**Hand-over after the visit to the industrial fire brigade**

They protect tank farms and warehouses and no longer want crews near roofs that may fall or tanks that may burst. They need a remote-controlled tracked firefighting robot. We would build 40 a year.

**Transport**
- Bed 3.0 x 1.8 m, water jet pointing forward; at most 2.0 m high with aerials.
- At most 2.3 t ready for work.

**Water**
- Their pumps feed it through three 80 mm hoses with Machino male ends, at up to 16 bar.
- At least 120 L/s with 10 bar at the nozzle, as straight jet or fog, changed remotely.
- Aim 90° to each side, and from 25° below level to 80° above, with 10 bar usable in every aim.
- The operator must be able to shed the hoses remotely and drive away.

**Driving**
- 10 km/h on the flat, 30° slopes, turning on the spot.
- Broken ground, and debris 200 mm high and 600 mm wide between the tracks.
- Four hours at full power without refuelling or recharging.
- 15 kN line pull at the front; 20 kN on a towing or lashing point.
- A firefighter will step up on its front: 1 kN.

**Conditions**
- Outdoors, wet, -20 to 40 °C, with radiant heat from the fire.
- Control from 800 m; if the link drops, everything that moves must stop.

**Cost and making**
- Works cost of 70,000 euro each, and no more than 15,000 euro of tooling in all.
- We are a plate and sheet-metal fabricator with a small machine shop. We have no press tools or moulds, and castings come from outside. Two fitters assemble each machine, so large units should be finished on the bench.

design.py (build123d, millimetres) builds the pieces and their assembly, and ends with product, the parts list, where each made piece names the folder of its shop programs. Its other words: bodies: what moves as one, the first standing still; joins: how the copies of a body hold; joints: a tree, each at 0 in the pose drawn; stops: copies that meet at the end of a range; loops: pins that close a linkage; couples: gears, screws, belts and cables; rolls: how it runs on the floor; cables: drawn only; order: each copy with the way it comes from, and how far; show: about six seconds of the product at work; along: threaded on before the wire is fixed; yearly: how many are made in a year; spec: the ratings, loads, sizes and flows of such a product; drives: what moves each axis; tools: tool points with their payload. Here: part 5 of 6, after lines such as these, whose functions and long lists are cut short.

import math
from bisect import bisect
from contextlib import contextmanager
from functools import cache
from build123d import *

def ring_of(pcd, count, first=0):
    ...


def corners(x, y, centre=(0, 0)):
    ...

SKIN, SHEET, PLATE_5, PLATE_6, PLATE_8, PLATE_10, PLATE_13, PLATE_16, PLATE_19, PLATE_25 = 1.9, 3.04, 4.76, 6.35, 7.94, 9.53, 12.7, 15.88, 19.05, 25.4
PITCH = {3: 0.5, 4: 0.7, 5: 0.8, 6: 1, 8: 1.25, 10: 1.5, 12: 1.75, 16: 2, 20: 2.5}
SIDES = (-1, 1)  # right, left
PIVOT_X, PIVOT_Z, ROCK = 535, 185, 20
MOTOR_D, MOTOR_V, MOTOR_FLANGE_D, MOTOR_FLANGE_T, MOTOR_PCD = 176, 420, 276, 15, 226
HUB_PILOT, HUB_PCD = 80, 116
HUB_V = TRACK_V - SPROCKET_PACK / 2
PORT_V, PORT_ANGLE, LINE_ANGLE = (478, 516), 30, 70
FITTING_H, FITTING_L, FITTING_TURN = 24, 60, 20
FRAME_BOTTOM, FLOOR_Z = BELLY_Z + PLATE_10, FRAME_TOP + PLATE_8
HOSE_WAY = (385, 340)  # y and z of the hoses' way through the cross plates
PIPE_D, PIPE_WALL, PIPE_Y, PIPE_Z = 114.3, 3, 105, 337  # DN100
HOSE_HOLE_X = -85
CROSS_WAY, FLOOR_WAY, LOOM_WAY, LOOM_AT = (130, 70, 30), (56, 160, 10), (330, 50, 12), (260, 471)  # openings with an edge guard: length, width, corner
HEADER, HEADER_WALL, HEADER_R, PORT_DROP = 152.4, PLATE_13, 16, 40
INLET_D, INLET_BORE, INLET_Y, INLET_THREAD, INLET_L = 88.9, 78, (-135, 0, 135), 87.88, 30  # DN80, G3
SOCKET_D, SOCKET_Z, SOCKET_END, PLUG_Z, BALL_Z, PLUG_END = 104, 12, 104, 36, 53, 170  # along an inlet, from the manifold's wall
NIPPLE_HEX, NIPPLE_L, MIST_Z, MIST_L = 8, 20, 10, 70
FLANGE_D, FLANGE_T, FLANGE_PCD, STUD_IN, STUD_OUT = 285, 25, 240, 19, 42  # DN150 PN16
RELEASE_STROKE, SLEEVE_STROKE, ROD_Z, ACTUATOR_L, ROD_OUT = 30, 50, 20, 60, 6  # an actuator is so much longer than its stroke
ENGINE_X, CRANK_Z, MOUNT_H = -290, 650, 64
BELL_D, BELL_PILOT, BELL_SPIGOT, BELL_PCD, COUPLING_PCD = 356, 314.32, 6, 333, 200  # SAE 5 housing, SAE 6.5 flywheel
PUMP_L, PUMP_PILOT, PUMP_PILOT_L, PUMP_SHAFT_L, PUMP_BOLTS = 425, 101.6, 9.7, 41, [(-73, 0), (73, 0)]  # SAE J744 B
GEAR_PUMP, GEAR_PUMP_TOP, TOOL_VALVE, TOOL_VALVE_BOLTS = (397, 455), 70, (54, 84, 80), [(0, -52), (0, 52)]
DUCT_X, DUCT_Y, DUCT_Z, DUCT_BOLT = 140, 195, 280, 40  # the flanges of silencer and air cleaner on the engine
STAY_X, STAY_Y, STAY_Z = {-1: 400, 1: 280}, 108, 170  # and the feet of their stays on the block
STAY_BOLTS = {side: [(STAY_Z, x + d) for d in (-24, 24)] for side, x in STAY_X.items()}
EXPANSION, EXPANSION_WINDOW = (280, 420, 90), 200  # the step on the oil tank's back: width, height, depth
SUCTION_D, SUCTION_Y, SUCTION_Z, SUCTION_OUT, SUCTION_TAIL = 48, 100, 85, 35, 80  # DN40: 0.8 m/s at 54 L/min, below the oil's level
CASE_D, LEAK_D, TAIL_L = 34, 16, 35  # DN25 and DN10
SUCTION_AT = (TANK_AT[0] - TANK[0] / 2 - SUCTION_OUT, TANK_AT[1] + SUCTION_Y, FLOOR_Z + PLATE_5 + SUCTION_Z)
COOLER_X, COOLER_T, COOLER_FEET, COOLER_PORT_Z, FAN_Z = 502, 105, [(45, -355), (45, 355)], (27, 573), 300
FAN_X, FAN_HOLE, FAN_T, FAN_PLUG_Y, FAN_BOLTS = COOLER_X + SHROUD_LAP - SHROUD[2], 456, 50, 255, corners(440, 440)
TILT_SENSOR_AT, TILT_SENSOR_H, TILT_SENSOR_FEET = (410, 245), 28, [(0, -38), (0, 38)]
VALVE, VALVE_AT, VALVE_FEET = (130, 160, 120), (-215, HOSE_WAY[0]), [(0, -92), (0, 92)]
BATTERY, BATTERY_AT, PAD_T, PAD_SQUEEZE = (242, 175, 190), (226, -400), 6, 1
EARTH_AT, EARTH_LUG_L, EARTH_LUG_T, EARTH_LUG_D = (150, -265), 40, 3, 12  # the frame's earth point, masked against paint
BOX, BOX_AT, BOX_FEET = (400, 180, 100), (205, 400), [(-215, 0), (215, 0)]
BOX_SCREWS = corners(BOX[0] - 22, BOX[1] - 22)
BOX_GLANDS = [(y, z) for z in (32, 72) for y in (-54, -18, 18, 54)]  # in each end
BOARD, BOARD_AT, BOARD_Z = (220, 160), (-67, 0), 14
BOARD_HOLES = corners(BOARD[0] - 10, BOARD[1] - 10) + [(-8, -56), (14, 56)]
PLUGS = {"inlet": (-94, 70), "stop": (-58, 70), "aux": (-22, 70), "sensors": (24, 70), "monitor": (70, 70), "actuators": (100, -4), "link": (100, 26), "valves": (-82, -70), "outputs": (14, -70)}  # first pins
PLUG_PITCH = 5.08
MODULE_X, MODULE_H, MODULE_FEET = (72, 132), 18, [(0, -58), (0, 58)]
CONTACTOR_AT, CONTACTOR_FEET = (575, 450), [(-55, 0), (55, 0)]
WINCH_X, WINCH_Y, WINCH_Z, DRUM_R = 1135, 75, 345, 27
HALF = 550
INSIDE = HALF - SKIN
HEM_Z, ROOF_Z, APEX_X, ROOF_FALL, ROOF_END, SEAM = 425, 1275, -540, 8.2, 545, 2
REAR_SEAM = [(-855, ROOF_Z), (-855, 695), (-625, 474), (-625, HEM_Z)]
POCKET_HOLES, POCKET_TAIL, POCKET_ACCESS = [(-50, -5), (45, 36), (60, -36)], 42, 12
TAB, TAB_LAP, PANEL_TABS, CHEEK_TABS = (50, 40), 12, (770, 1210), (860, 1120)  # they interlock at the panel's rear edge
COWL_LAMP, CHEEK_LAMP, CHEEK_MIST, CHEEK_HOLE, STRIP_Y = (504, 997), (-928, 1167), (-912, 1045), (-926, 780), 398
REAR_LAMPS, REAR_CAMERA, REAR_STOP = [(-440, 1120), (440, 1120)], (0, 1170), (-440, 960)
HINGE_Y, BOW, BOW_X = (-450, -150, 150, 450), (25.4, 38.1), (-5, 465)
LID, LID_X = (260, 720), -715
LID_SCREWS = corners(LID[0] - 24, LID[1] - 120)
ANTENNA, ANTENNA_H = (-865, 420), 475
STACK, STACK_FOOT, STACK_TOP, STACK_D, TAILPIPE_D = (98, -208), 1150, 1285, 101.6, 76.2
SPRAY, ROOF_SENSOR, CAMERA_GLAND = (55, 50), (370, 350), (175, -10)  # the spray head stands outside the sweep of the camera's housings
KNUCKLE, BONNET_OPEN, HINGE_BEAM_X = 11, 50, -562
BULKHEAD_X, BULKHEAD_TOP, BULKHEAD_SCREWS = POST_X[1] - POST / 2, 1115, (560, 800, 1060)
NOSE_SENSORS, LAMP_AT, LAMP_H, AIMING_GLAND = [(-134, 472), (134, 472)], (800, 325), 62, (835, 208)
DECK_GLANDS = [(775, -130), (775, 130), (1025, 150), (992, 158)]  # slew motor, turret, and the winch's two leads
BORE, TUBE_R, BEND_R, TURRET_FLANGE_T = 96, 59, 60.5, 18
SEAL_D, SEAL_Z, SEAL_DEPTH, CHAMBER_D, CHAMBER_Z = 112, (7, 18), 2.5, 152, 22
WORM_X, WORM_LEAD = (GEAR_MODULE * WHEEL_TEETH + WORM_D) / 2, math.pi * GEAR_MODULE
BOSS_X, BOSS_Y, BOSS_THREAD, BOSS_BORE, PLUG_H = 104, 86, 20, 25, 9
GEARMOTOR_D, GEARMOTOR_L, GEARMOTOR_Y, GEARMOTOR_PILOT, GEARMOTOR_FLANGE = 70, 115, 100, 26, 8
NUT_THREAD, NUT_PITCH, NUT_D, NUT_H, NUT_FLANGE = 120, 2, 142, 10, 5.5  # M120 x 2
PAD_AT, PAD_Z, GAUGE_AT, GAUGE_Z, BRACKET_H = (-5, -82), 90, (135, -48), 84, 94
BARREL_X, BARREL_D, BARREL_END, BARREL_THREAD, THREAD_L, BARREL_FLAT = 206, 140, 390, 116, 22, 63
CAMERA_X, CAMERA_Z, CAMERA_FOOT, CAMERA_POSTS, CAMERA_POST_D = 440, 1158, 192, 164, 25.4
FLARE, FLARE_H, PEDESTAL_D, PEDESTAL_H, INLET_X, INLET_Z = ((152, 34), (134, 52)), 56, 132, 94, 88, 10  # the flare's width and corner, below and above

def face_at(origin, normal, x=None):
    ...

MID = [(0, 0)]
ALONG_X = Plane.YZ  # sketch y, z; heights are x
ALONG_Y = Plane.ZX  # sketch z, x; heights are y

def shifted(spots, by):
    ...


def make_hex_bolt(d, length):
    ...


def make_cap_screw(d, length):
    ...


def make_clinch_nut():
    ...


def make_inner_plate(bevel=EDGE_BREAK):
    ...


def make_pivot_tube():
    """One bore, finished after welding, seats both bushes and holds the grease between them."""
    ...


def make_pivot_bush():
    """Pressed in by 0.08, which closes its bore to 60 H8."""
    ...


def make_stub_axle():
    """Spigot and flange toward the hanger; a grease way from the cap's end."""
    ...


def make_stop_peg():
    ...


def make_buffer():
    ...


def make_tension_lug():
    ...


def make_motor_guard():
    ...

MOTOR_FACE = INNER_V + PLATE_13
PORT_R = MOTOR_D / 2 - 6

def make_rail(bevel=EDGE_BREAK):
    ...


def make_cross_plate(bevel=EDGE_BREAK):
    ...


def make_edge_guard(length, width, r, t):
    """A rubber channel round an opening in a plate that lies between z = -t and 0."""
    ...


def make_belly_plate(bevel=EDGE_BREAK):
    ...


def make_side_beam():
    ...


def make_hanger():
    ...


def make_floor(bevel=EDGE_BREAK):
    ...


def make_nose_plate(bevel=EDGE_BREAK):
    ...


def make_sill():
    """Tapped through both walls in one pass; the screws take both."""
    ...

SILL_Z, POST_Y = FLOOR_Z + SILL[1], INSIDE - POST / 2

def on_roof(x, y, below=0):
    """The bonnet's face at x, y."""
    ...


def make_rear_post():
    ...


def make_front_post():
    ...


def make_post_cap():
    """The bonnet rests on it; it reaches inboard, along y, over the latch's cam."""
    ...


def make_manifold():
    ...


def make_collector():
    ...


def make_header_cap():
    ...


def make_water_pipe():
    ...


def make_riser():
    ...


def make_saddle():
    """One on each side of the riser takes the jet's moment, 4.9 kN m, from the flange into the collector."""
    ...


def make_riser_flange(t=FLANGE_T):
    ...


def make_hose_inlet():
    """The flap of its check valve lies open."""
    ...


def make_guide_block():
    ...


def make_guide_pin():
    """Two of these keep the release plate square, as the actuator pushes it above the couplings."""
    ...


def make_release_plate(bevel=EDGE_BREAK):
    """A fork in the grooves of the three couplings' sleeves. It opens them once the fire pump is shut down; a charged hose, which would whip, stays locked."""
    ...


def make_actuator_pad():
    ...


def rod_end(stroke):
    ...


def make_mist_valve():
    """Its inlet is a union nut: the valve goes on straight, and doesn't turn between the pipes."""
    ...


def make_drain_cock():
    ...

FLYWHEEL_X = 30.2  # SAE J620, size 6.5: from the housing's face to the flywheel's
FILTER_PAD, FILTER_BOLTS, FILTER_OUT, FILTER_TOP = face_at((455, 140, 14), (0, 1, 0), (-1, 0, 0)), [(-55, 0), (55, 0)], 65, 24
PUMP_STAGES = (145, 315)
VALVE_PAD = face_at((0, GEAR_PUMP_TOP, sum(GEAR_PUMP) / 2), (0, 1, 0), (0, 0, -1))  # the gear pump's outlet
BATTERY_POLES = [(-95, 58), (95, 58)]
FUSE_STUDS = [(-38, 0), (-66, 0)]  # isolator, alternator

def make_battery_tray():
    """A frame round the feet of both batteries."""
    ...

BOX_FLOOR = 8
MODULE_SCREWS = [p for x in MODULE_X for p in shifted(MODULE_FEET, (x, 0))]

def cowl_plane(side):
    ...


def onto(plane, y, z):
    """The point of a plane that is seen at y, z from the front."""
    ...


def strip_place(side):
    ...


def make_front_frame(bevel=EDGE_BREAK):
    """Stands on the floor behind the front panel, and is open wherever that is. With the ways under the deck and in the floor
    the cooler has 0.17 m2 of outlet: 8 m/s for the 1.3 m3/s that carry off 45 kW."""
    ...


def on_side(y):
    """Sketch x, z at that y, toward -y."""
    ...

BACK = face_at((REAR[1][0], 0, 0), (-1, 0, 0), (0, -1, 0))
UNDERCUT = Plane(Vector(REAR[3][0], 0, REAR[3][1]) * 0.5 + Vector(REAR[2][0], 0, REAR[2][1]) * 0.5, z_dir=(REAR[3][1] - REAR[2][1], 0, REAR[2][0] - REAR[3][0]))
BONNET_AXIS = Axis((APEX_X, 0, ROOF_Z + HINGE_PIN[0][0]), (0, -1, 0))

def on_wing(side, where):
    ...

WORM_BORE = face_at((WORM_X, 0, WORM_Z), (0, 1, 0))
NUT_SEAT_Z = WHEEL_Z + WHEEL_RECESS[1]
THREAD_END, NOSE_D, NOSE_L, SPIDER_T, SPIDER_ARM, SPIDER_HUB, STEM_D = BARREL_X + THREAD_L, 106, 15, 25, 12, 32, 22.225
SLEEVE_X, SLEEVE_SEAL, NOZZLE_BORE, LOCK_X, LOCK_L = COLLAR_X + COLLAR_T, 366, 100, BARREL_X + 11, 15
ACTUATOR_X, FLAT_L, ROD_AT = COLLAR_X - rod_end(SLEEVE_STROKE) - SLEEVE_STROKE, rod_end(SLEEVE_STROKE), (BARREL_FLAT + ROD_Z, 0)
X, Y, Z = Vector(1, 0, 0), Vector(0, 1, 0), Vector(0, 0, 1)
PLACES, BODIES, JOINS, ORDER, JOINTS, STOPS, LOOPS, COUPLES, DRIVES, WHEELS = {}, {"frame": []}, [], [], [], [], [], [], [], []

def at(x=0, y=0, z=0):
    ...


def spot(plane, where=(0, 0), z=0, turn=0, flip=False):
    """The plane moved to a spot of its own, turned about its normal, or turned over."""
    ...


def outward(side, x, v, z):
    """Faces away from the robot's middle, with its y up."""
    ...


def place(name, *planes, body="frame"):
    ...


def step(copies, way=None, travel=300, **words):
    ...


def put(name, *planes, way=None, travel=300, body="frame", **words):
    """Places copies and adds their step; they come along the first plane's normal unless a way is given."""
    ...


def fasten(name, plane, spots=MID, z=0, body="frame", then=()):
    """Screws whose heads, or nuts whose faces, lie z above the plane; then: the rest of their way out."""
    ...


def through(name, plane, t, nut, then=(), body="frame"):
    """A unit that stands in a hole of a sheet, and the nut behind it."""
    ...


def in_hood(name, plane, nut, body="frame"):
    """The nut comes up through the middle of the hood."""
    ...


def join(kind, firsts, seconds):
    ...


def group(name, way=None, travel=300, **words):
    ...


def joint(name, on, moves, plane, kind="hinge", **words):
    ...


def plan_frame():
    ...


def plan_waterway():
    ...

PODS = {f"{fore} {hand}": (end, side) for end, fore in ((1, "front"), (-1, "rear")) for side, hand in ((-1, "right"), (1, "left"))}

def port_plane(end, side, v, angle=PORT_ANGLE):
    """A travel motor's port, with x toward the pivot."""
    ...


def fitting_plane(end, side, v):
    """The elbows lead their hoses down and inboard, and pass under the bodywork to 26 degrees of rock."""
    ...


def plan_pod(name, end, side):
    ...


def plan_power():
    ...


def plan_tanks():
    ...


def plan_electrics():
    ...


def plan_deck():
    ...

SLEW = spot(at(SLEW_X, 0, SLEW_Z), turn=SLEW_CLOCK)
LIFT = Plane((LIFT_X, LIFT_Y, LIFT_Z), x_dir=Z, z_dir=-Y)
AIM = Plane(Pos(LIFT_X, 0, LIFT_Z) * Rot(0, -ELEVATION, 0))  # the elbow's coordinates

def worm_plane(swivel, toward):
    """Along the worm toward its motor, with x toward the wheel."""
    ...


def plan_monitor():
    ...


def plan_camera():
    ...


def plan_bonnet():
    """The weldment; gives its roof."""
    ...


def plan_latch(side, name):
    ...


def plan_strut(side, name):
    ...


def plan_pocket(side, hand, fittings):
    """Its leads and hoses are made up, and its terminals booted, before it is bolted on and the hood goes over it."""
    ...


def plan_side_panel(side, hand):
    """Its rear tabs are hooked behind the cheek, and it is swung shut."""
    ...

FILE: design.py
def plan_hood():
    hinges = [at(APEX_X, y, ROOF_Z) for y in HINGE_Y]
    plan_pocket(-1, "Right", ("Isolator", "Coupler", "Coupler"))
    plan_pocket(1, "Left", ("Stop button", "Key switch", "Brake pump"))
    with group("rear cover", path=[[-EXPANSION[2], 0, EXPANSION[2]], [0, 0, 1000]]):
        cover = put("Rear cover", at())
        join("weld", cover, put("Hinge beam", at(HINGE_BEAM_X, 0, ROOF_Z - SKIN - BOW[0] / 2), way=X) + put("Hinge", *hinges))
        for side in SIDES:
            cheek = put("Rear cheek", on_side(side * (HALF - SKIN / 2)), way=Y * side)
            join("weld", cheek, cover + put("Panel tab", *[outward(side, REAR_SEAM[0][0] + TAB_LAP - TAB[0] / 2, INSIDE, z) for z in CHEEK_TABS], way=X, travel=400))
        lid = at(LID_X, 0, ROOF_Z)
        join("press", cover, put("Clinch nut", *[spot(lid, where, -SKIN, flip=True) for where in LID_SCREWS], travel=20))
        put("Service lid", lid)
        fasten("Button screw M6x10", lid, LID_SCREWS, SKIN)
        for side, where in zip(SIDES, REAR_LAMPS):
            in_hood("Marker lamp", spot(outward(side, CHEEK_LAMP[0], HALF, CHEEK_LAMP[1]), turn=90), "Thin nut M12")
            in_hood("Marker lamp", spot(BACK, where), "Thin nut M12")
            in_hood("Mist nozzle", outward(side, CHEEK_MIST[0], HALF, CHEEK_MIST[1]), "Thin nut M12")
            in_hood("Antenna", at(ANTENNA[0], side * ANTENNA[1], ROOF_Z), "Thin nut M16x1.5")
        in_hood("Driving camera", spot(BACK, REAR_CAMERA), "Thin nut M16x1.5")
        through("Stop button", spot(BACK, REAR_STOP), SKIN, "Panel nut", [X * 500])
        in_hood("Gland", UNDERCUT, "Thin nut M16x1.5")
    fasten("Button screw M8x45", at(HINGE_BEAM_X, 0, ROOF_Z), [(0, s * POST_Y) for s in SIDES])
    with group("bonnet", path=[[5, 0, 0], [0, 0, 700]]):
        roof = plan_bonnet()
        join("weld", roof, put("Hinge leaf", *hinges, body="bonnet"))
        for side, name in zip(SIDES, ("Gas detector", "Roof antenna")):
            cowl_at = cowl_plane(side)
            in_hood("Marker lamp", Plane(onto(cowl_at, side * COWL_LAMP[0], COWL_LAMP[1]), x_dir=Y.cross(cowl_at.z_dir), z_dir=cowl_at.z_dir), "Thin nut M12", "bonnet")
            in_hood("Strip lamp", strip_place(side), "Thin nut M12", "bonnet")
            in_hood(name, on_roof(ROOF_SENSOR[0], side * ROOF_SENSOR[1]), "Thin nut M16x1.5", "bonnet")
        in_hood("Gland", on_roof(*CAMERA_GLAND), "Thin nut M16x1.5", "bonnet")
        step(place("Spray stand", on_roof(*SPRAY), body="bonnet") + place("Spray head", on_roof(*SPRAY), body="bonnet"), on_roof(0, 0).z_dir)
        fasten("Thin nut M16x1.5", spot(on_roof(*SPRAY, SKIN), flip=True), body="bonnet")
        plan_camera()
        stack = spot(at(*STACK, STACK_TOP), turn=20)  # the exhaust swings the flap on its pin; it is drawn fixed, standing open
        join("clamp", step(place("Rain cap", stack, body="bonnet") + place("Rain flap", stack, body="bonnet"), Z)[:1], ["Stack-1"])
    for k, y in enumerate(HINGE_Y, 1):
        join("press", [f"Hinge-{k}"], put("Hinge pin", face_at(BONNET_AXIS.position + Y * y, (0, 1, 0)), path=[[0, 120, 0], [0, 0, 100]]))
    for side, hand in zip(SIDES, ("right", "left")):
        plan_latch(side, hand + " latch")
    strut, _ = (plan_strut(side, hand + " strut") for side, hand in zip(SIDES, ("right", "left")))
    joint("bonnet", "frame", "bonnet", Plane(BONNET_AXIS.position, z_dir=BONNET_AXIS.direction), range=[0, BONNET_OPEN], after={"right latch": 90, "left latch": 90}, holds_by=strut)
    STOPS.extend([{"joint": "bonnet", "at": 0, "between": roof + ["Post cap-2"]}, {"joint": "bonnet", "at": BONNET_OPEN, "between": strut}])
    plan_side_panel(-1, "Right")
    plan_side_panel(1, "Left")


plan_frame()
plan_waterway()

for pod_name, (pod_end, pod_side) in PODS.items():
    plan_pod(pod_name, pod_end, pod_side)
plan_electrics()
plan_tanks()
plan_power()
plan_deck()
plan_monitor()
plan_hood()


# ---------------------------------------------------------------- hoses and cables
# Supply: two 12 V 60 Ah batteries in series, minus on the engine block. The engine's 28 V 60 A alternator feeds the plus pole through its own 80 A fuse,
#   ahead of the isolator: opening that kills every rail and stops the engine, and the alternator keeps its battery.
#   The engine stands on rubber, so a second 35 mm2 lead bonds the frame to the minus pole: a lead that chafes through blows its fuse.
#   Battery rail, 24 V, 300 A fuse on the pole: battery, fuse, isolator, starter stud and glow relay, contactor's fuses.
#   Winch rail, 24 V, 100 A fuse: reversing contactor, which swaps the two leads of the permanent-magnet winch motor (60 A).
#   Fan rail, 24 V, 50 A fuse: a contactor with its coil on the drive rail, then the fan's own electronics (35 A); its speed is set over CAN from the temperatures of coolant and hydraulic oil.
#   Control rail, 24 V, 25 A fuse: controller board, which makes 5 V, 0.5 A for itself and, behind another fuse, for the sensors; radio and video (2 A fuse), driving and aiming cameras (2 A),
#     engine control unit (5 A), key and stop loops (1 A), mist valve (1 A).
#   Drive rail, 24 V: the control rail after two 30 A relays in series. Each coil has a loop of its own: key, a safety contact of the radio receiver (open on the operator's stop
#     and on loss of the link), a break contact of both stop buttons, and a MOSFET of the processor. Before it starts, the processor closes each relay alone and finds a welded one;
#     it drops both if an encoder shows a move that it didn't ask for, and so does its watchdog. The rail feeds monitor, camera head (2 A fuse), actuators, solenoids, contactor coils and lamps (20 A at 28 V, 24 at the
#     motors' peak), so that any stop halts monitor and camera head, sets the pumps to zero, lets the spring brakes close, vents the tools, shuts the fuel and drops the contactors of winch and fan.
# Slew and elevation motors (3 A, peak 5 A): their own CAN drivers, a 7 A fuse each; slew and turret looms. Sleeve and release actuators (1 A):
#   a current-limited DRV8871 bridge each; turret and pump looms. Pan and tilt: the camera's own drivers; bonnet loom.
# Four pump solenoids (0.8 A), brake, speed and tool valves, mist valve, contactor coils, fuel solenoid, starter relay, lamps:
#   low-side MOSFETs with catch diodes and a fuse each; pump, valve, engine, deck, supply and lamp looms.
# The engine's control unit takes its speed from CAN (J1939), works the glow plugs, and reports rpm, coolant temperature and oil pressure; engine loom.
# Encoders of the travel and monitor motors, camera, fan, tilt sensor, range finder, gas detector, radio: the CAN bus, in the same looms.
# The loops to the monitor are long enough for its whole slew and elevation. What goes to the bonnet passes under its hinge. A loom's cores end on several plugs; it is drawn to one
# Actuators' potentiometers, the pressure sensor, the tanks' levels and the oil's temperature: analogue inputs, the senders' with pull-ups. Cameras: the video transmitter. Antennas: coaxial leads.
CABLES = []
RED_LEAD, SLEEVED = "red rubber", "dark grey rubber"


def cable(d, *points, finish="black rubber", body="frame", ends=None, last=2):
    """Runs straight from point to point with round corners; its last points may lie on another body."""
    points = [Vector(p) for p in points]
    ways = [(b - a).normalized() for a, b in zip(points, points[1:])]
    legs = [(b - a).length for a, b in zip(points, points[1:])]
    needs = [0, *(math.tan(math.radians(a.get_angle(b)) / 2) for a, b in zip(ways, ways[1:])), 0]
    stations = [(points[0], ways[0], 0)]
    for k in range(1, len(ways)):
        room = min(legs[k - 1] / (needs[k - 1] + needs[k]), legs[k] / (needs[k] + needs[k + 1]))
        back = needs[k] * min(room, 3.6 * d)
        stations += [(points[k] - ways[k - 1] * back, ways[k - 1], k), (points[k] + ways[k] * back, ways[k], k)]
    stations.append((points[-1], ways[-1], len(ways)))
    stations = [s for s, following in zip(stations, stations[1:]) if (s[0] - following[0]).length > 2 or s[2] == 0] + stations[-1:]
    stations = stations[:1] + [s for s in stations[1:] if (s[0] - points[0]).length > 2]
    CABLES.append({"d": d, "finish": finish, "through": [[ends if ends and k > len(ways) - last else body, list(p), list(way)] for p, way, k in stations]})


def local(copy, x=0, y=0, z=0):
    """A point of a copy, in the robot's coordinates."""
    name, _, number = copy.rpartition("-")
    return (PLACES[name][int(number) - 1] * Pos(x, y, z)).position


def behind(copy, stud, clear=35):
    """The way into the end of a unit's stud."""
    return [local(copy, z=-stud - clear), local(copy, z=-stud)]


def chain(d, *units, body="frame"):
    """A lead from each unit's stud to the next one's; between them, points of its way."""
    starts = [k for k, unit in enumerate(units) if isinstance(unit[0], str)]
    for a, b in zip(starts, starts[1:]):
        cable(d, *behind(*units[a])[::-1], *units[a + 1:b], *behind(*units[b]), body=body)


def to_bonnet(d, y, way, onward, finish=SLEEVED):
    """Back between the tanks, round a bight under the hinge, and forward under the bonnet."""
    under = [on_roof(x, y, 44).origin for x in (-380, BOW_X[0] + 30)]
    cable(d, *way, (-305, y, 1120), (APEX_X + 20, y, 1120), (APEX_X + 20, y, 1225), *under, *onward, finish=finish, ends="bonnet", last=len(onward) + 2)


def plug(name, pin):
    """A pin of one of the board's plugs, counted from 0."""
    return local("Controller board-1", *(Vector(PLUGS[name]) + (Y if name in ("actuators", "link") else X) * pin * PLUG_PITCH + Z * 1.6))


def rising(socket, z):
    return [socket, Vector(socket.X, socket.Y, FLOOR_Z + z)]


def radio(x, y):
    return local("Radio receiver-1", x, y, MODULE_H)


def video(x, y):
    return local("Video transmitter-1", x, y, MODULE_H)


# For each gland of the control box (its end, column and row): its loom's socket, and the height at which the loom runs there
WIRING = {(1, 0, 0): (plug("monitor", 1.5), 48), (1, 1, 0): (video(-22, -18), 50), (1, 2, 0): (plug("inlet", 0.5), 57), (1, 3, 0): (plug("outputs", 12.5), 40),
          (1, 0, 1): (plug("outputs", 10.5), 72), (1, 1, 1): (plug("actuators", 1.5), 72), (1, 2, 1): (plug("aux", 2.5), 72), (1, 3, 1): (video(-10, 44), 72),
          (-1, 0, 0): (plug("valves", 4.5), 50), (-1, 1, 0): (radio(-10, -34), 58), (-1, 2, 0): (plug("outputs", 11.5), 82), (-1, 3, 0): (video(-10, 4), 90),
          (-1, 0, 1): (plug("outputs", 7.5), 72), (-1, 1, 1): (plug("valves", 9.5), 72), (-1, 2, 1): (radio(-10, -8), 82), (-1, 3, 1): (plug("stop", 2.5), 74)}


def from_box(end, column, row, out):
    """From its socket, and out of one of the control box's glands."""
    (y, z), (socket, lane) = BOX_GLANDS[4 * row + column], WIRING[end, column, row]
    on_line = lambda x, high: Vector(BOX_AT[0] + end * (BOX[0] / 2 + x), BOX_AT[1] + y, FLOOR_Z + high)
    ramp = [on_line(-32 - 1.3 * abs(lane - z), lane)] * (lane != z)
    return [*rising(socket, lane), *ramp, on_line(-20, z), on_line(25 + out, z)]


VALVE_X, VALVE_TOP = VALVE_AT[0] + VALVE[0] / 2, FLOOR_Z + VALVE[2]
PUMP_X = [ENGINE_X - PLATE_16 - z for z in PUMP_STAGES]
# Each pod's encoder lead, brake line, case drain and two pressure hoses: diameter, place in the row, and place on the motor
POD_LINES = [(5, -35, 430), (8, -27, 441), (12, -15, 454), (20, 3, PORT_V[0]), (20, 25, PORT_V[1])]


def plan_hydraulics():
    """The pump's case and each valve block drain straight into the tank: 54 L/min put 0.2 bar on the case at -20 C. The gear pump's oil passes tool valve, cooler and filter.
    For towing, the hand pump in the left pocket lifts the four brakes and opens the blocks' bypasses, without engine or current."""
    for side, stage in zip(SIDES, PUMP_X[::-1]):
        for y, x in ((30, -195), (62, -240)):
            cable(25, (stage, side * y, CRANK_Z - 90), (stage, side * y, 454), (x, side * y, 454), (x, side * (VALVE_AT[1] - VALVE[1] / 2), 454))
        last = ENGINE_X - PLATE_16 - PUMP_L + 15
        cable(16, (last, side * 20, CRANK_Z - 62), (last, side * 20, 550), (last, side * 92, 500), (last + 30, side * 92, 452), (-270, side * 92, 452), (-270, side * (VALVE_AT[1] - VALVE[1] / 2), 452))  # charge oil for brakes and speed
    case, right, left = (local(copy, z=TAIL_L) for copy in ("Case drain tail-1", "Leak oil tail-1", "Leak oil tail-2"))
    cable(CASE_D, (case.X, -30, CRANK_Z + 90), (case.X, -30, case.Z), case)
    cable(LEAK_D, (-268, -330, VALVE_TOP), (-268, -330, 690), (-280, -190, 810), (-300, -50, right.Z), (right.X, -50, right.Z), right)
    cable(LEAK_D, (-215, left.Y, VALVE_TOP), (-215, left.Y, left.Z), left)
    for name, (end, side) in PODS.items():
        for d, offset, v in POD_LINES:
            first, later = side * (HOSE_WAY[0] - end * 39 + offset), side * (HOSE_WAY[0] + offset)
            if v in PORT_V:
                tail = [fitting_plane(end, side, v).from_local_coords((FITTING_L + x, 0, FITTING_H)) for x in (45, 0)]
            else:
                tail = [port_plane(end, side, v, LINE_ANGLE).offset(z).origin for z in (50, MOTOR_D / 2 - PORT_R - 3 * (v < 445))]
            cable(d, (VALVE_X, first, 505), (HOSE_HOLE_X, first, 505), (HOSE_HOLE_X, first, HOSE_WAY[1]), (end * 330, first, HOSE_WAY[1]), (end * 430, later, HOSE_WAY[1]),
                  (end * 650, later, HOSE_WAY[1]), (end * 720, later, PIVOT_Z - 25), *tail, ends=name + " pod")  # the bight is the slack for the pod's rocking
    outlet, inlet = Vector(SUCTION_AT), Vector(SUCTION_AT[0], 0, CRANK_Z)
    tail = (inlet - outlet).normalized() * SUCTION_TAIL
    cable(SUCTION_D, outlet + tail, inlet - tail)  # suction
    low, high = (FLOOR_Z + z for z in COOLER_PORT_Z)
    port, head = local("Tool valve-1", 0, 22, TOOL_VALVE[2]), local("Return filter-1", 46, 0, 26)
    cable(25, port, port + Z * 110, (port.X + 40, 76, 1088), (200, 100, 1088), (370, 200, high), (COOLER_X, 200, high))  # to the cooler
    cable(25, (COOLER_X, 292, high), (330, 292, high), (140, 260, 1122), (-100, 260, 1122), (-250, 104, 1150), (-370, 104, 1150), (-450, 104, head.Z), (-552, 104, head.Z), (-552, head.Y, head.Z), head)  # and on to the filter
    cable(38, (362, -115, high), (362, -275, high), (COOLER_X, -275, high))  # coolant
    cable(38, (350, -136, 700), (350, -275, 700), (380, -275, low), (COOLER_X, -275, low))
    feed, back = local("Suction pipe-1", 18, 0, 20), local("Return pipe-1", 18, 0, 20)
    raw, clean = (local("Fuel filter-1", x, FILTER_TOP, FILTER_OUT + 12) for x in (20, -20))
    cable(10, feed, (-280, feed.Y, feed.Z), (-280, -90, 1058), (-280, 170, 1058), (raw.X, raw.Y, 1058), raw)  # fuel
    cable(10, clean, (clean.X, clean.Y, 790), (clean.X, 175, 790))
    cable(8, (185, 175, 820), (185, 235, 820), (185, 235, 1040), (-250, 190, 1040), (-250, -120, 1040), (-250, back.Y, back.Z), back)  # leak-off
    for copy, y, x, z in (("Coupler-1", 22, -868, 60), ("Coupler-2", -22, -842, 35)):  # to the tool, and back
        end, port = local(copy, z=-POCKET_TAIL), local("Tool valve-1", -TOOL_VALVE[0] / 2, y, z)
        cable(16, port, (x, y, port.Z), (x, end.Y, end.Z), end - X * 9.5)
    hand = local("Brake pump-1", z=-POCKET_TAIL)
    cable(8, (-200, hand.Y + 5, VALVE_TOP), (-200, hand.Y + 5, hand.Z), hand + X * 9.5)  # it draws from the leak oil, and feeds both towing ports
    cable(8, (-235, hand.Y + 5, VALVE_TOP), (-235, hand.Y + 5, 700), (hand.X, hand.Y, 700), hand - Z * 9.5)
    cable(8, (-268, 345, VALVE_TOP), (-268, 345, 600), (-268, 215, 680), (-262, 150, 842), (-262, -110, 842), (-250, -225, 720), (-235, -330, 640), (-235, -330, VALVE_TOP))
    mist = [local("Mist valve-1", z=MIST_L), (700, 0, PIPE_Z - PORT_DROP), (640, 0, PIPE_Z), (355, 0, PIPE_Z), (355, 0, 470), (410, -160, 470), (410, -160, 1070), (330, -110, 1090), (-180, -110, 1110)]
    to_bonnet(12, -95, mist, [local("Spray stand-1", 0, -90, -62), *behind("Spray stand-1", 22, 40)], "black rubber")
    for copy, side in zip(("Mist nozzle-1", "Mist nozzle-2"), SIDES):
        y = side * 20 - 40
        cable(8, *behind(copy, 20, 150)[::-1], (CHEEK_MIST[0], y, 1225), (APEX_X, y, 1225), on_roof(-380, y, 44).origin, on_roof(-20, SPRAY[1] + side * 45, 56).origin,
              local("Spray stand-1", 0, side * 45, -16), local("Spray stand-1", 0, side * 8, -16), ends="bonnet", last=4)


def plan_supply():
    (minus, first), (second, _) = ([local(f"Battery-{k}", x, y, BATTERY[2] + 9) for x, y in BATTERY_POLES] for k in (1, 2))
    isolator, starter = local("Isolator-1", z=-POCKET_TAIL), Vector(ENGINE_X + 105, 178, CRANK_Z - 20)
    studs = [local("Winch contactor-1", x, y, 88) for x, y in corners(50, 44)]
    cable(11, first + X * 9, second - X * 9, finish=RED_LEAD)
    cable(11, minus + Y * 9, (minus.X, -140, minus.Z))
    bend, lug = (local("Earth lug-1", -EARTH_LUG_L - x, 0, (EARTH_LUG_D + EARTH_LUG_T) / 2) for x in (45, 0))
    cable(11, minus + X * 9, (bend.X, minus.Y, minus.Z), (bend.X, bend.Y, minus.Z), bend, lug)  # earth
    fuse, charge = (local("Main fuse-1", *where, 42) for where in FUSE_STUDS)
    cable(11, fuse, (fuse.X, fuse.Y, 715), (fuse.X - 120, -494, 700), (-330, isolator.Y - 14, 700), (-440, isolator.Y, isolator.Z), isolator + X * 9.5, finish=RED_LEAD)
    cable(11, isolator - X * 9.5, isolator - X * 100, (-785, -350, isolator.Z), (-785, -350, 590), (-785, -60, 520), (-785, 105, 520), (-400, 105, 484), (-318, 122, 484), (-250, 215, 520), (-250, 200, starter.Z), starter + Y * 22, finish=RED_LEAD)
    cable(8, (ENGINE_X + 530, 220, 770), (210, 220, 770), (210, 220, 1060), (210, -150, 1060), (215, charge.Y, 760), (charge.X, charge.Y, 760), charge, finish=RED_LEAD)  # alternator
    for k, (stud, finish, start) in enumerate(zip(studs[:2], (RED_LEAD, "black rubber"), ((0, starter.Y + 47, starter.Z), (90, 140, 640)))):
        cable(9, start, (start[0], stud.Y - 30 * k, start[2]), (stud.X - 60, stud.Y, 600), (stud.X, stud.Y, 600), stud, finish=finish)
    for k, (stud, finish, (x, y)) in enumerate(zip(studs[2:], (RED_LEAD, "black rubber"), DECK_GLANDS[:1:-1])):  # winch
        low, turn = 472 - 14 * k, 72 - 16 * k
        cable(9, stud, stud + Z * turn, (662 - 14 * k, 404, stud.Z + turn), (662 - 14 * k, 404, low), (740, 404, low), (850, y + 20 - 60 * k, 440), (x, y, 440), (x, y, 590 - 16 * k),
              (1100 - 12 * k, 70 + 14 * k, 590 - 16 * k), (1100 - 12 * k, 70 + 14 * k, 470), (1120, -22 - 14 * k, 440), (1120, -22 - 14 * k, WINCH_Z + 42), finish="black rubber")
    cable(9, *from_box(1, 2, 0, 10), (500, 430, 460), (CONTACTOR_AT[0] - 42, 430, 460), finish=SLEEVED)  # control rail and the contactor's coils
    power, bus, onward = (local("Fan-1", FAN_PLUG_Y, y, FAN_T / 2) for y in (-22, 0, 22))
    fed, switched = (local("Fan contactor-1", x, 35, 22) for x in (12, -12))
    cable(9, (CONTACTOR_AT[0] - 42, 470, 480), (468, 470, 480), (fed.X, fed.Y, 700), fed, finish=SLEEVED)  # fan rail, and the coil of the fan's contactor
    cable(8, switched, switched - Z * 55, power + Y * 50, power, finish=SLEEVED)
    cable(7, *from_box(1, 2, 1, 30), (460, 400, 700), bus + Y * 50, bus, finish=SLEEVED)
    sensor = local("Tilt sensor-1", z=TILT_SENSOR_H)
    cable(5, onward, onward + Y * 30, onward + (0, 30, -80), sensor + Z * 60, sensor, finish=SLEEVED)


def plan_looms():
    def loom(*points, d=6):
        cable(d, *points, finish=SLEEVED)

    def rear(column, row, z):
        way = from_box(-1, column, row, 20 + 14 * (1 - row))
        return [*way, (way[-1].X, way[-1].Y, z)]

    for a, b, z in ((plug("aux", 0.5), radio(-10, 30), 44), (radio(10, 36), video(-15, 28), 44), (plug("link", 2.5), radio(-4, 42), 52)):  # supply and CAN of radio and video; the radio's contacts
        loom(*rising(a, z), *rising(b, z)[::-1], d=4)
    gland = local("Control box-1", BOX[0] / 2 - 4, *BOX_GLANDS[5])
    loom(*rising(plug("sensors", 3.5), 86), gland + Vector(-70, 0, 14), gland + Vector(-20, 0, 4), gland + Z * 2, d=4)  # the turret loom's branch
    solenoids = [(x + 40, 100, CRANK_Z + 127) for x in PUMP_X]
    loom(*rear(0, 1, 780), (-40, 142, 780))  # engine
    loom(*rear(0, 0, 815), (-200, 290, 815), (-300, 105, 835), (*solenoids[0][:2], 835), solenoids[0])  # pumps, and on to the hose release
    loom(Vector(solenoids[0]) - Y * 200, (solenoids[0][0], -100, 830), (solenoids[1][0], -100, 830), Vector(solenoids[1]) - Y * 200)
    loom(solenoids[1], (*solenoids[1][:2], 830), (-892, 0, 830), (-892, 0, 700), (-850, 0, 640), UNDERCUT.offset(-50).origin, UNDERCUT.offset(52).origin, local("Release actuator-1", 62, 0, 61))
    for copy, side in (("Oil sender-1", 1), ("Suction pipe-1", -1)):  # level senders
        top = local(copy, -18, 0, 20)
        loom(top, top - X * 35, (top.X - 35, side * 119, top.Z), (top.X - 35, side * 119, 850), (solenoids[0][0] - 12, side * 104, CRANK_Z + 123), d=4)
    coils = [(VALVE_AT[0] + x, VALVE_AT[1], VALVE_TOP + 60) for x in (32, -32)]
    loom(*rear(1, 1, 660), (*coils[0][:2], 660), coils[0])  # valves and travel encoders
    loom(coils[1], (*coils[1][:2], 740), (coils[1][0], 200, 856), (coils[1][0], -200, 856), (coils[1][0], -coils[1][1], 740), (coils[1][0], -coils[1][1], coils[1][2]))
    stop, key = local("Stop button-1", z=-POCKET_TAIL), local("Key switch-1", z=-POCKET_TAIL)
    loom(*rear(3, 1, 800), (-140, stop.Y, stop.Z), stop + X * 9.5, d=7)
    loom(stop + Z * 9.5, stop + Z * (key.Z - stop.Z), key + X * 9.5, d=5)
    loom(key - X * 9.5, key - X * 110, *behind("Stop button-2", POCKET_TAIL + 8), d=5)
    coil = local("Tool valve-1", 0, -20, TOOL_VALVE[2] + 55)
    loom(Vector(solenoids[1]) - Y * 185, (solenoids[1][0], -85, 910), (coil.X, coil.Y, 910), coil, d=5)
    for column, row, y, unit in ((3, 0, 482, ("Antenna-2", 16, 60)), (2, 0, 474, ("Marker lamp-3", 14))):
        loom(*rear(column, row, 700 + y - 474), (-150, y, 1000 + y - 474), (-790, y, 1000 + y - 474), *behind(*unit), d=5)
    loom(*rear(1, 0, 690), (-100, 490, 780), (-150, 490, 990), (ANTENNA[0], 490, 990), *behind("Antenna-1", 16, 160), d=5)
    to_bonnet(5, 50, [*rear(2, 1, 720), (-300, 440, 790), (-300, 440, 1120)], behind("Roof antenna-1", 16, 30))
    chain(5, ("Marker lamp-3", 14), ("Marker lamp-4", 14), ("Driving camera-2", 22), ("Marker lamp-2", 14), ("Marker lamp-1", 14))
    notch = BULKHEAD_TOP - 20
    to_bonnet(5, 30, [*from_box(1, 3, 0, 26), (456, 486, 770), (-292, 448, 770), (-292, 448, 1108), (-292, 120, 1108)], [(400, 0, notch), (560, 0, notch), (540, 420, 1060), *behind("Marker lamp-6", 14)])
    chain(5, ("Marker lamp-6", 14), ("Strip lamp-2", 14, 25), (540, 300, 1066), (540, -300, 1066), ("Strip lamp-1", 14, 25), ("Marker lamp-5", 14), body="bonnet")
    cable(5, on_roof(*CAMERA_GLAND, 8).origin, on_roof(*CAMERA_GLAND, 44).origin, *behind("Gas detector-1", 16, 28), body="bonnet")  # a branch of the camera's loom
    loom(*from_box(1, 0, 1, 10), (500, 346, 480), (730, 346, 470), *behind("Lamp foot-2", 16, 22), d=5)
    chain(5, ("Lamp foot-2", 16, 22), (900, 190, 445), (990, 110, 472), ("Range finder-1", 22, 20), (1020, 0, 465), ("Driving camera-1", 22, 20), (900, -190, 445), ("Lamp foot-1", 16, 22))
    valve = local("Mist valve-1", 0, 62, 42)
    loom(*behind("Lamp foot-1", 16, 22)[::-1], (valve.X, -100, 440), valve + Z * 70, valve, d=5)


def plan_monitor_cables():
    slew_motor, lift_motor = worm_plane(SLEW, -1), worm_plane(LIFT, 1)
    box = lambda x, y, z: LIFT.from_local_coords((x, y, z - TURRET_FLANGE_T))
    aim = lambda x, y, z: AIM.from_local_coords((x, y, z))
    (x, y), socket = DECK_GLANDS[0], slew_motor.from_local_coords((GEARMOTOR_D / 2, 0, 190))
    cable(7, *from_box(1, 0, 0, 10), (720, 346, 458), (765, 200, 452), (x, y, 452), (x, y, socket.Z), socket + slew_motor.x_dir * 40, socket)
    x, y = DECK_GLANDS[1]
    cable(9, *from_box(1, 1, 1, 10), (500, 382, 484), (715, 382, 484), (x, 290, 466), (x, y, 466), (x, y, 640), (760, 255, 810), (790, 365, 770), (890, 285, 640), (985, 185, 630),
          box(-200, -79, -28), box(-100, -79, -28), ends="turret")
    socket = lift_motor.from_local_coords((0, 0, 190)) + Y * GEARMOTOR_D / 2
    cable(7, box(22, -79, -28), box(WORM_X, -79, -28), (socket.X, box(0, 0, -28).Y, socket.Z), socket, body="turret")
    cable(6, box(0, -79, -46), box(0, -79, -110), box(90, -40, -150), box(150, -50, -70), aim(125, 110, 25), aim(140, 84, 0), aim(ACTUATOR_X, 84, 0), body="turret", ends="barrel")
    cable(5, aim(ACTUATOR_X + 20, 84, 17), aim(ACTUATOR_X + 20, 84, 90), aim(GAUGE_AT[0], 30, GAUGE_Z + 26), aim(GAUGE_AT[0], GAUGE_AT[1] + 22, GAUGE_Z + 26), body="barrel")
    gland = on_wing(-1, AIMING_GLAND)
    cable(7, *from_box(1, 1, 0, 10), (715, 382, 455), (752, 250, 438), (752, -150, 438), gland.offset(-50).origin, gland.offset(55).origin,
          (755, -215, 560), (732, -335, 560), (750, -320, 640), (835, -195, 685), (850, -150, 780), (795, -125, 910),
          local("Aiming camera-1", -90, 0, 33), local("Aiming camera-1", -44, 0, 33), ends="barrel")
    gland, z = on_roof(*CAMERA_GLAND), CAMERA_Z + PLATE_6 + INLET_Z
    loop = gland.offset(52).origin  # it comes down again outside the sweep of the camera's housings
    to_bonnet(7, 10, [*from_box(1, 3, 1, 22), (452, 454, 755), (-310, 444, 755), (-310, 444, 1120)],
              [gland.offset(-44).origin, loop, loop + X * 44, (loop.X + 44, 0, z), (CAMERA_X - INLET_X, 0, z)], "black rubber")


plan_hydraulics()
plan_supply()
plan_looms()
plan_monitor_cables()


# ---------------------------------------------------------------- what each piece is
RED, BLACK, WHITE, OCHRE, GREY = "#d9232d paint", "#1c1c1e paint", "#f0f0f2 paint", "#a87c2a paint", "#4a4e54 paint"
STEEL, S355, DC01, STAINLESS, ALUMINIUM = "mild steel S235", "structural steel S355", "steel DC01", "stainless steel 304", "aluminium 6061-T6"
ANODISED = "black anodised"
PIECES = {}


def thread(male, d, spots, z0, z1, plane=Plane.XY, pitch=None):
    return [{"male": male, "d": d, "pitch": pitch or PITCH[d], "from": list(plane.from_local_coords((*p, z0))), "to": list(plane.from_local_coords((*p, z1)))} for p in spots]


def female(*words, **more):
    return thread(False, *words, **more)


def stud(d, length, pitch=None):
    return thread(True, d, MID, 0, -length, pitch=pitch)


def made(material, finish, *names, **words):
    PIECES.update({name: {"folder": name.lower().replace(" ", "_"), "material": material, "finish": finish, **words} for name in names})


def bought(what, material, *parts, **words):
    """Each part of a unit: its name, finish, grams, and its threads if it has any."""
    PIECES.update({name: {"bought": what, "material": material, "finish": finish, "grams": grams, **({"threads": threads[0]} if threads else {}), **words} for name, finish, grams, *threads in parts})


def standard(what, *names, **words):
    PIECES.update({name: {"bought": what, **words} for name in names})


made(S355, BLACK, "Belly plate", "Rail", "Cross plate", "Nose plate", "Hanger", "Floor", "Inner plate", "Outer plate", "Pivot tube", "Tension lug", "Tension slider", "Sprocket rim", "Stop peg",
     "Pod rib", "Pod spacer", "Tow eye")
made(STEEL, BLACK, "Side beam", "Sill", "Rear post", "Front post", "Post cap", "Front frame", "Motor guard", "Pivot cap", "Battery tray", "Battery strap", "Pump plate",
     "Post arm", "Strut pin", "Bulkhead", "Tank bottom", "Tank top", "Oil tank wall", "Oil tank outlet wall", "Expansion box", "Fuel tank wall", "Front camera post", "Rear camera post")
made(STEEL, "steel", "Tank baffle")
made(S355, "zinc steel", "Middle sleeve")
made("stainless steel 420", "stainless steel", "Outer sleeve")
made("alloy steel 42CrMo4", "blackened steel", "Stub axle", "Worm")
made("steel C45", "blackened steel", "Wheel axle")
made("wear steel 450 HB", BLACK, "Sprocket")
made("steel C45", BLACK, "Idler", "Roller", "Small roller", "Wheel hub")
made("phosphor bronze", "bronze", "Pivot bush", "Guide pin")
made(STAINLESS, "stainless steel", "Manifold", "Collector", "Header cap", "Header shim", "Pipe stub", "Water pipe", "Riser", "Riser flange", "Saddle", "Actuator pad", "Guide block", "Release plate", "Stem", "Camera bracket", "Timing shim")
made(DC01, RED, "Roof", "Brow", "Cowl", "Cowl cheek", "Scoop ceiling", "Right scoop", "Left scoop", "Rear cover", "Rear cheek", "Service lid", "Side panel", "Right vent", "Left vent",
     "Pocket", "Pocket frame", "Front panel", "Deck top", "Deck gusset", "Right wing", "Left wing", "Right skirt", "Left skirt")
made(STEEL, RED, "Roof bow", "Hinge beam", "Stack", "Ledge", "Panel rib", "Panel tab", "Pocket stay")
made(DC01, BLACK, "Cowl mesh", "Vent mesh", "Fan shroud")
made("aluminium A356", RED, "Turret", "Elbow")
made(ALUMINIUM, RED, "Turret flange", "Stop lug")
made(ALUMINIUM, RED, "Spindle", threads=thread(True, NUT_THREAD, MID, CHAMBER_Z + 0.5, NUT_SEAT_Z, pitch=NUT_PITCH))
made(STEEL, "zinc steel", "Wheel nut", threads=female(NUT_THREAD, MID, 0, NUT_H, pitch=NUT_PITCH))
made(ALUMINIUM, "#8e1a22 paint", "Monitor base")
made(ALUMINIUM, RED, "Sleeve collar")
made(ALUMINIUM, ANODISED, "Fog sleeve", "Baffle", "Spider", "Motor adapter")
made(ALUMINIUM, ANODISED, "Barrel", threads=female(BARREL_THREAD, MID, BARREL_X, THREAD_END + 1, pitch=2))
made(ALUMINIUM, RED, "Nozzle adapter", threads=thread(True, BARREL_THREAD, MID, BARREL_X + 4, THREAD_END, pitch=2))
made(ALUMINIUM, ANODISED, "Worm plug", threads=thread(True, 30, MID, PLUG_H, -17, pitch=1.5))
for swivel_kind, swivel_finish in (("Slew", BLACK), ("Lift", RED)):
    made(ALUMINIUM, swivel_finish, swivel_kind + " cap", folder="swivel_cap")
    made(ALUMINIUM, swivel_finish, swivel_kind + " housing", folder="swivel_housing",
         threads=[t for s in SIDES for t in female(30, MID, s * BOSS_Y, s * (BOSS_Y - BOSS_THREAD), WORM_BORE, 1.5)])
made("FR4", "green plastic", "Controller board")

bought("rubber track 230 x 72 x 33, steel cords, flame-retardant", "rubber CR", ("Track", "black rubber", 34000))
bought("hydraulic wheel motor 210 cm3, 30 MPa, with taper-roller bearings, face seal, 900 N m spring brake and speed encoder", "cast iron",
       ("Travel motor", OCHRE, 36000, female(26.4, [(v - MOTOR_FACE, 0) for v in PORT_V], PORT_R, PORT_R - 18, ALONG_Y, 1.814)),
       ("Travel motor hub", OCHRE, 5500, female(12, ring_of(HUB_PCD, 6), HUB_V - MOTOR_FACE, HUB_V - MOTOR_FACE - 20)))
bought("edge guard strip", "rubber EPDM", ("Cross plate guard", "black rubber", 15), ("Floor guard", "black rubber", 20), ("Front frame guard", "black rubber", 25),
       ("Loom guard", "black rubber", 15), ("Lead guard", "black rubber", 10))
bought("edge trim with sealing bulb", "rubber EPDM", ("Bulkhead seal", "black rubber", 60))
bought("banjo hose fitting G3/4, 35 MPa", "steel", ("Hose fitting", "zinc steel", 380, stud(26.4, 14, 1.814)))
bought("double-lip shaft seal DIN 3760 AS 35 x 52 x 7", "rubber NBR", ("Lip seal", "black rubber", 14))
for size, grams in ((8, 6), (16, 41)):
    bought(f"large washer ISO 7093, {size}", "steel", (f"Washer M{size}", "zinc steel", grams))
bought("polyurethane buffer 50, 90 Shore A, 30 kN, with M10 stud", "TPU", ("Buffer", "black rubber", 90, stud(10, 12)))
bought("protective cap for an M16 bolt with a 50 washer", "HDPE", ("Axle cap", "black plastic", 24))
bought("grease nipple M8", "steel", ("Grease nipple", "zinc steel", 6, stud(8, 6)))
bought("metal-seated flap check valve DN80, weld end and G3", STAINLESS, ("Hose inlet", "stainless steel", 550, thread(True, INLET_THREAD, MID, SOCKET_Z - 2, INLET_L, pitch=2.309)))
bought("ball-lock quick coupling DN80, 16 bar: G3 socket, grooved sleeve for remote release, plug with Machino socket", STAINLESS,
       ("Release socket", "stainless steel", 1850, female(INLET_THREAD, MID, SOCKET_Z, INLET_L, pitch=2.309)), ("Release sleeve", "stainless steel", 820), ("Release plug", "stainless steel", 2400))
bought("axially restrained pipe coupling 114.3, 16 bar, with EPDM sleeve and two clamp bolts", STAINLESS, ("Pipe coupling", "stainless steel", 1500))
bought("drain cock G1/2", STAINLESS, ("Drain cock", "stainless steel", 250, stud(20.96, 9, 1.814)))
bought("solenoid valve G1/2 24 V 10 W with strainer and union nut", STAINLESS, ("Mist valve", "stainless steel", 550, female(20.96, MID, 0, NIPPLE_L - MIST_Z, pitch=1.814)))
bought("double nipple G1/2", STAINLESS, ("Double nipple", "stainless steel", 70, stud(20.96, 9, 1.814) + thread(True, 20.96, MID, NIPPLE_HEX, NIPPLE_L, pitch=1.814)))
for use, travel in (("Release", RELEASE_STROKE), ("Sleeve", SLEEVE_STROKE)):
    bought(f"linear actuator 24 V 25 W, 500 N, {travel} stroke, self-locking lead screw, with potentiometer", "aluminium", (use + " actuator", BLACK, 480),
           (use + " actuator rod", "stainless steel", 70, female(6, [(0, ROD_Z)], rod_end(travel), rod_end(travel) - 14, ALONG_X)))
bought("turbo diesel engine 46 kW at 2700 rpm, with 24 V starter, 60 A alternator, glow plugs, lift pump, electronic governor and CAN control unit", "cast iron",
       ("Engine", GREY, 245000, female(10, ring_of(BELL_PCD, 8, 22.5), 0, 22, ALONG_X) + female(8, ring_of(COUPLING_PCD, 6), FLYWHEEL_X, FLYWHEEL_X + 18, ALONG_X) + female(8, FILTER_BOLTS, 0, -16, FILTER_PAD)
        + female(8, corners(2 * DUCT_Y, 2 * DUCT_BOLT, (0, DUCT_Z)), DUCT_X, DUCT_X + 16, ALONG_X) + [t for s in SIDES for t in female(8, STAY_BOLTS[s], s * STAY_Y, s * (STAY_Y - 18), ALONG_Y)]))
bought("engine mount 76 x 64, M12, steel ends", "steel", ("Engine mount", "black rubber", 600, stud(12, 22) + female(12, MID, MOUNT_H, MOUNT_H - 22)))
bought("flexible flywheel coupling SAE 6.5 with splined hub", "steel", ("Coupling", "black plastic", 2200))
bought("tandem axial-piston pump 2 x 32 cm3, 30 MPa, with charge pump, flushing valves, 8 cm3 gear pump for tools, and 24 V stroke solenoids", "cast iron",
       ("Pump", BLACK, 56000, female(8, TOOL_VALVE_BOLTS, 0, -14, VALVE_PAD)))
bought("flanged open-centre solenoid valve 40 L/min with 21 MPa relief, 24 V 20 W", "steel", ("Tool valve", "zinc steel", 2900))
bought("push-type hand pump with reset valve, 3 MPa, for releasing brakes, bulkhead M22", "steel", ("Brake pump", "black plastic", 320, stud(22, 26, 1.5)))
bought("diesel filter 10 um with water separator, drain and hand primer", "aluminium", ("Fuel filter", "aluminium", 1100))
bought("fuel return pipe G3/4", "steel", ("Return pipe", "zinc steel", 350, stud(26.4, 12, 1.814)))
bought("weld-in hose tail DN25", "steel", ("Case drain tail", BLACK, 110))
bought("weld-in hose tail DN10", "steel", ("Leak oil tail", BLACK, 35))
bought("lagged silencer with spark arrester and stay", STAINLESS, ("Silencer", "stainless steel", 9500))
bought("air cleaner with stay", "steel", ("Air cleaner", BLACK, 3800))
bought("exhaust rain cap 102 with clamp", STAINLESS, ("Rain cap", "stainless steel", 450), ("Rain flap", BLACK, 350))
bought("radiator and oil cooler, side by side; the oil side for 20 bar, with a 3 bar bypass", "aluminium", ("Cooler", BLACK, 32000))
bought("brushless axial fan 450, blowing, 24 V 850 W", "PA6-GF30", ("Fan", "black plastic", 4400))
bought("weld-in filler neck 60 with cap, breather and strainer", "steel", ("Filler", BLACK, 450))
bought("suction pipe G3/4 with level sender, 10 to 180 ohm", "steel", ("Suction pipe", "zinc steel", 600, stud(26.4, 12, 1.814)))
bought("level and temperature sender G3/4, 10 to 180 ohm and NTC 2.2 kohm", "steel", ("Oil sender", "zinc steel", 450, stud(26.4, 12, 1.814)))
bought("weld-in suction elbow DN40 with hose tail", "steel", ("Suction elbow", BLACK, 700))
bought("weld-in drain boss G1/2 with magnetic plug", "steel", ("Drain plug", "steel", 160))
bought("tank cleaning cover 190 with NBR gasket", "aluminium", ("Cleaning cover", "aluminium", 460))
bought("tank-top return filter G3/4, 10 um, with 1.7 bar bypass", "steel", ("Return filter", "zinc steel", 1400, stud(26.4, 12, 1.814)))
bought("flow divider with brake and speed valves, 24 V 2 x 20 W, and a towing port that lifts the brakes and opens a bypass", "cast iron", ("Valve block", "zinc steel", 16500))
bought("lead-acid starter battery 12 V 60 Ah", "PP", ("Battery", "dark grey plastic", 16500))
bought("self-adhesive rubber strip 46 x 6", "rubber EPDM", ("Battery pad", "black rubber", 150))
bought("battery terminal clamp with fuses of 300 and 80 A, and cover", "brass", ("Main fuse", "red plastic", 180))
bought("tinned crimp cable lug 35 mm2 for M8", "copper", ("Earth lug", "zinc steel", 18))
bought("die-cast enclosure 400 x 180 x 106, IP67, with gasket and vent", "aluminium",
       ("Control box", GREY, 2900, female(5, BOX_SCREWS, BOX[2], BOX[2] - 14) + female(3, shifted(BOARD_HOLES, BOARD_AT), BOARD_Z, BOARD_Z - 9) + female(4, MODULE_SCREWS, BOX_FLOOR, 1.5)
        + [t for s in SIDES for t in female(16, BOX_GLANDS, s * BOX[0] / 2, s * (BOX[0] / 2 - 5), ALONG_X, 1.5)]), ("Control box lid", GREY, 1100))
bought("inclination and yaw-rate sensor with CAN, 24 V 1 W, IP67", "aluminium", ("Tilt sensor", "anodised aluminium", 160))
bought("radio receiver with CAN and two safety relay contacts, 24 V 3 W, 1000 m", "aluminium", ("Radio receiver", "anodised aluminium", 300))
bought("five-channel video transmitter 24 V 12 W", "aluminium", ("Video transmitter", "anodised aluminium", 350))

bought("reversing contactor 24 V 250 A with fuses for winch, fan and controls", "PA6-GF30", ("Winch contactor", "black plastic", 1200))
bought("sealed contactor 24 V 80 A with 10 W coil", "PA6-GF30", ("Fan contactor", "black plastic", 250))
bought("winch 15 kN: permanent-magnet DC motor 24 V 1.2 kW with planetary gearbox and load brake", "steel", ("Winch", BLACK, 10500), ("Winch drum", BLACK, 2100))
bought("compacted steel wire rope 6 x 11 m, grade 2160, 36 kN, with a thimble eye", "steel", ("Winch rope", "zinc steel", 1950))  # 2.4 x the rated pull
bought("LED work lamp 24 V 20 W on a ball foot", "aluminium", ("Lamp foot", BLACK, 50, stud(12, 16)), ("Lamp", BLACK, 380), ("Lamp lens", "chrome", 30))
bought("LED marker lamp 24 V 3 W", "PC", ("Marker lamp", "chrome", 40, stud(12, 14)))
bought("LED warning strip 24 V 3 W", "PC", ("Strip lamp", "white plastic", 30, stud(12, 14)))
bought("flush driving camera 24 V 2 W", "aluminium", ("Driving camera", BLACK, 60, stud(16, 22, 1.5)))
bought("infrared range and temperature sensor 24 V 1 W", "aluminium", ("Range finder", "chrome", 60, stud(16, 22, 1.5)))
bought("mist nozzle M12", STAINLESS, ("Mist nozzle", RED, 90, stud(12, 20)))
bought("self-spray fog head on a stand", "aluminium", ("Spray stand", RED, 300, stud(16, 22, 1.5)), ("Spray head", BLACK, 900))
bought("whip antenna on a spring base", "steel", ("Antenna", BLACK, 320, stud(16, 16, 1.5)))
bought("multi-gas detector 24 V 2 W", "aluminium", ("Gas detector", "stainless steel", 600, stud(16, 16, 1.5)))
bought("flat 4G and GNSS antenna", "ASA", ("Roof antenna", "white plastic", 300, stud(16, 16, 1.5)))
bought("emergency stop button 22, two break contacts, 24 V 10 A", "PA6", ("Stop button", "red plastic", 70, stud(22, 26, 1.5)))
bought("battery isolator switch 24 V 300 A, with insulating terminal boots", "aluminium", ("Isolator", "chrome", 350, stud(22, 26, 1.5)))
bought("key switch 22, 24 V 10 A", "zinc", ("Key switch", "chrome", 70, stud(22, 26, 1.5)))
bought("hydraulic quick coupler for tools, bulkhead M22", "steel", ("Coupler", "zinc steel", 180, stud(22, 26, 1.5)))
bought("self-adhesive rating plate 176 x 108", "aluminium", ("Rating plate", "aluminium", 40))
bought("panel nut M22 x 1.5", "steel", ("Panel nut", "zinc steel", 18, female(22, MID, 0, 6, pitch=1.5)))
bought("weld-on hinge half 124, two knuckles", "stainless steel 304", ("Hinge", "stainless steel", 130))
bought("weld-on hinge half 124, one knuckle", "stainless steel 304", ("Hinge leaf", "stainless steel", 130))
bought("knurled hinge pin 6 x 110", "stainless steel 304", ("Hinge pin", "stainless steel", 24))
bought("gas strut 10/22, 750 N, 200 stroke, damped, with eyes", "steel", ("Gas strut", BLACK, 330), ("Gas strut rod", "chrome", 260))
bought("quarter-turn latch 22 with square key, spring detent and cam 45", STAINLESS, ("Latch", "stainless steel", 55, thread(True, 22, MID, -SKIN, 7, pitch=1.5)), ("Latch cam", "stainless steel", 40))
standard("DIN6799 8", "E-clip")
bought("servo motor with planetary gearbox, 24 V 70 W, 4.8 N m at 108 rpm, with absolute encoder and CAN driver, IP67", "steel",
       ("Gearmotor", BLACK, 1700), ("Gearmotor shaft", "steel", 20))
bought("crossed-roller bearing 140 x 175 x 18, sealed, corrosion-protected", "steel", ("Swivel bearing inner ring", "steel", 400), ("Swivel bearing outer ring", "steel", 700))
bought("slotted lock nut KM6, M30 x 1.5", STAINLESS, ("Lock nut", "stainless steel", 43, female(30, MID, 0, 7, pitch=1.5)))
bought("worm wheel ring module 2, 72 teeth, right-handed, throated for a 22 worm, bore 120 H7 with keyway and a 129 recess", "phosphor bronze", ("Worm wheel", "bronze", 1080))
bought("guide band 5.6 x 1.5, carbon-filled, cut from the roll", "PTFE", ("Guide band", "black plastic", 8), flexible=True)
bought("full-face gasket DN150 PN16, 2 thick", "rubber EPDM", ("Deck gasket", "black rubber", 90))
bought("parallel key DIN 6885 A 10 x 8 x 20", "steel", ("Key", "steel", 12))
bought("stud DIN 939 M20 x 42, 8.8", "steel", ("Flange stud", "zinc steel", 125, stud(20, STUD_IN) + thread(True, 20, MID, STUD_OUT, 10)))
bought("star knob 25 with a brass-tipped stainless stud M8 x 15", STAINLESS, ("Lock knob", "black plastic", 16, stud(8, LOCK_L)))
bought("shoulder screw ISO 7379, 8 x 10, M6, with thread lock", STAINLESS, ("Shoulder screw", "stainless steel", 11, stud(6, 11)))
bought("sealed junction box with plugs", "PA6", ("Junction box", "black plastic", 180))
bought("pressure sensor 2.5 MPa, 5 V, M12 with bonded seal", STAINLESS, ("Pressure sensor", "stainless steel", 160, stud(12, 11)))
bought("bullet camera 24 V 3 W, IP68", STAINLESS, ("Aiming camera", "stainless steel", 620, female(6, [(-18, 0), (18, 0)], 0, 11)))
PAN_TILT = "pan-tilt camera 24 V 25 W, IP67, cast aluminium: zoom camera behind glass, thermal camera behind germanium, steppers with worm gearboxes 90:1, encoders and CAN"
bought(PAN_TILT, "aluminium", ("Pedestal", WHITE, 1900), ("Camera head", WHITE, 2200), ("Right camera housing", WHITE, 1450), ("Left camera housing", WHITE, 1400))
bought(PAN_TILT, "glass", ("Camera window", "dark grey glass", 22))
bought(PAN_TILT, "germanium", ("Germanium window", "#26262e plastic", 45))
standard("BEARING 6205", "Wheel bearing inner ring", "Wheel bearing outer ring")
bought("angular-contact ball bearing 7001 A, 12 x 28 x 8, sealed", "steel", ("Worm bearing inner ring", "steel", 7), ("Worm bearing outer ring", "steel", 14))
standard("ORING 126x4", "Face seal", material="rubber NBR")
standard("ORING 107x3", "Spindle seal", material="rubber NBR")
standard("ORING 9.5x1.5", "Worm seal", material="rubber NBR")
standard("ORING 101x3", "Adapter seal", material="rubber NBR")
standard("ORING 135x3", "Nozzle seal", material="rubber NBR")
standard("GLAND M16", "Gland")
standard("CLINCH M6", "Clinch nut")
for kind_name, norm in (("Hex bolt", "ISO4017"), ("Cap screw", "ISO4762"), ("Stainless cap screw", "ISO4762"), ("Button screw", "ISO7380"), ("Set screw", "ISO4026"), ("Nut", "ISO4032"), ("Thin nut", "ISO4035")):
    for screw_name in [name for name in PLACES if name.startswith(kind_name + " ")]:
        standard(norm + screw_name[len(kind_name):] + " with thread lock" * (kind_name not in ("Nut", "Thin nut")), screw_name, **({"material": STAINLESS, "finish": "stainless steel"} if kind_name.startswith(("Stainless", "Button")) else {}))

if __name__ == "__main__":
    def copies(name, piece):
        return [where * piece for where in PLACES[name]]

    assembly = Compound(children=[
        *copies("Belly plate", make_belly_plate()),  # Belly plate
        *copies("Rail", make_rail()),  # Rail
        *copies("Cross plate", make_cross_plate()),  # Cross plate
        *copies("Nose plate", make_nose_plate()),  # Nose plate
        *copies("Side beam", make_side_beam()),  # Side beam
        *copies("Hanger", make_hanger()),  # Hanger
        *copies("Floor", make_floor()),  # Floor
        *copies("Sill", make_sill()),  # Sill
        *copies("Rear post", make_rear_post()),  # Rear post
        *copies("Post cap", make_post_cap()),  # Post cap
        *copies("Front post", make_front_post()),  # Front post
        *copies("Front frame", make_front_frame()),  # Front frame
        *copies("Clinch nut", make_clinch_nut()),  # Clinch nut
        *copies("Battery tray", make_battery_tray()),  # Battery tray
        *copies("Cross plate guard", make_edge_guard(*CROSS_WAY, PLATE_10)),  # Cross plate guard
        *copies("Floor guard", make_edge_guard(*FLOOR_WAY, PLATE_8)),  # Floor guard
        *copies("Front frame guard", make_edge_guard(*LOOM_WAY, SHEET)),  # Front frame guard
        *copies("Collector", make_collector()),  # Collector
        *copies("Header cap", make_header_cap()),  # Header cap
        *copies("Riser", make_riser()),  # Riser
        *copies("Saddle", make_saddle()),  # Saddle
        *copies("Riser flange", make_riser_flange()),  # Riser flange
        *copies("Water pipe", make_water_pipe()),  # Water pipe
        *copies("Manifold", make_manifold()),  # Manifold
        *copies("Hose inlet", make_hose_inlet()),  # Hose inlet
        *copies("Actuator pad", make_actuator_pad()),  # Actuator pad
        *copies("Guide block", make_guide_block()),  # Guide block
        *copies("Drain cock", make_drain_cock()),  # Drain cock
        *copies("Mist valve", make_mist_valve()),  # Mist valve
        *copies("Cap screw M5x12", make_cap_screw(5, 12)),  # Cap screw M5x12
        *copies("Release plate", make_release_plate()),  # Release plate
        *copies("Guide pin", make_guide_pin()),  # Guide pin
        *copies("Stainless cap screw M10x25", make_cap_screw(10, 25)),  # Stainless cap screw M10x25
        *copies("Stub axle", make_stub_axle()),  # Stub axle
        *copies("Hex bolt M12x40", make_hex_bolt(12, 40)),  # Hex bolt M12x40
        *copies("Buffer", make_buffer()),  # Buffer
        *copies("Inner plate", make_inner_plate()),  # Inner plate
        *copies("Pivot tube", make_pivot_tube()),  # Pivot tube
        *copies("Stop peg", make_stop_peg()),  # Stop peg
        *copies("Tension lug", make_tension_lug()),  # Tension lug
        *copies("Motor guard", make_motor_guard()),  # Motor guard
        *copies("Pivot bush", make_pivot_bush()),  # Pivot bush
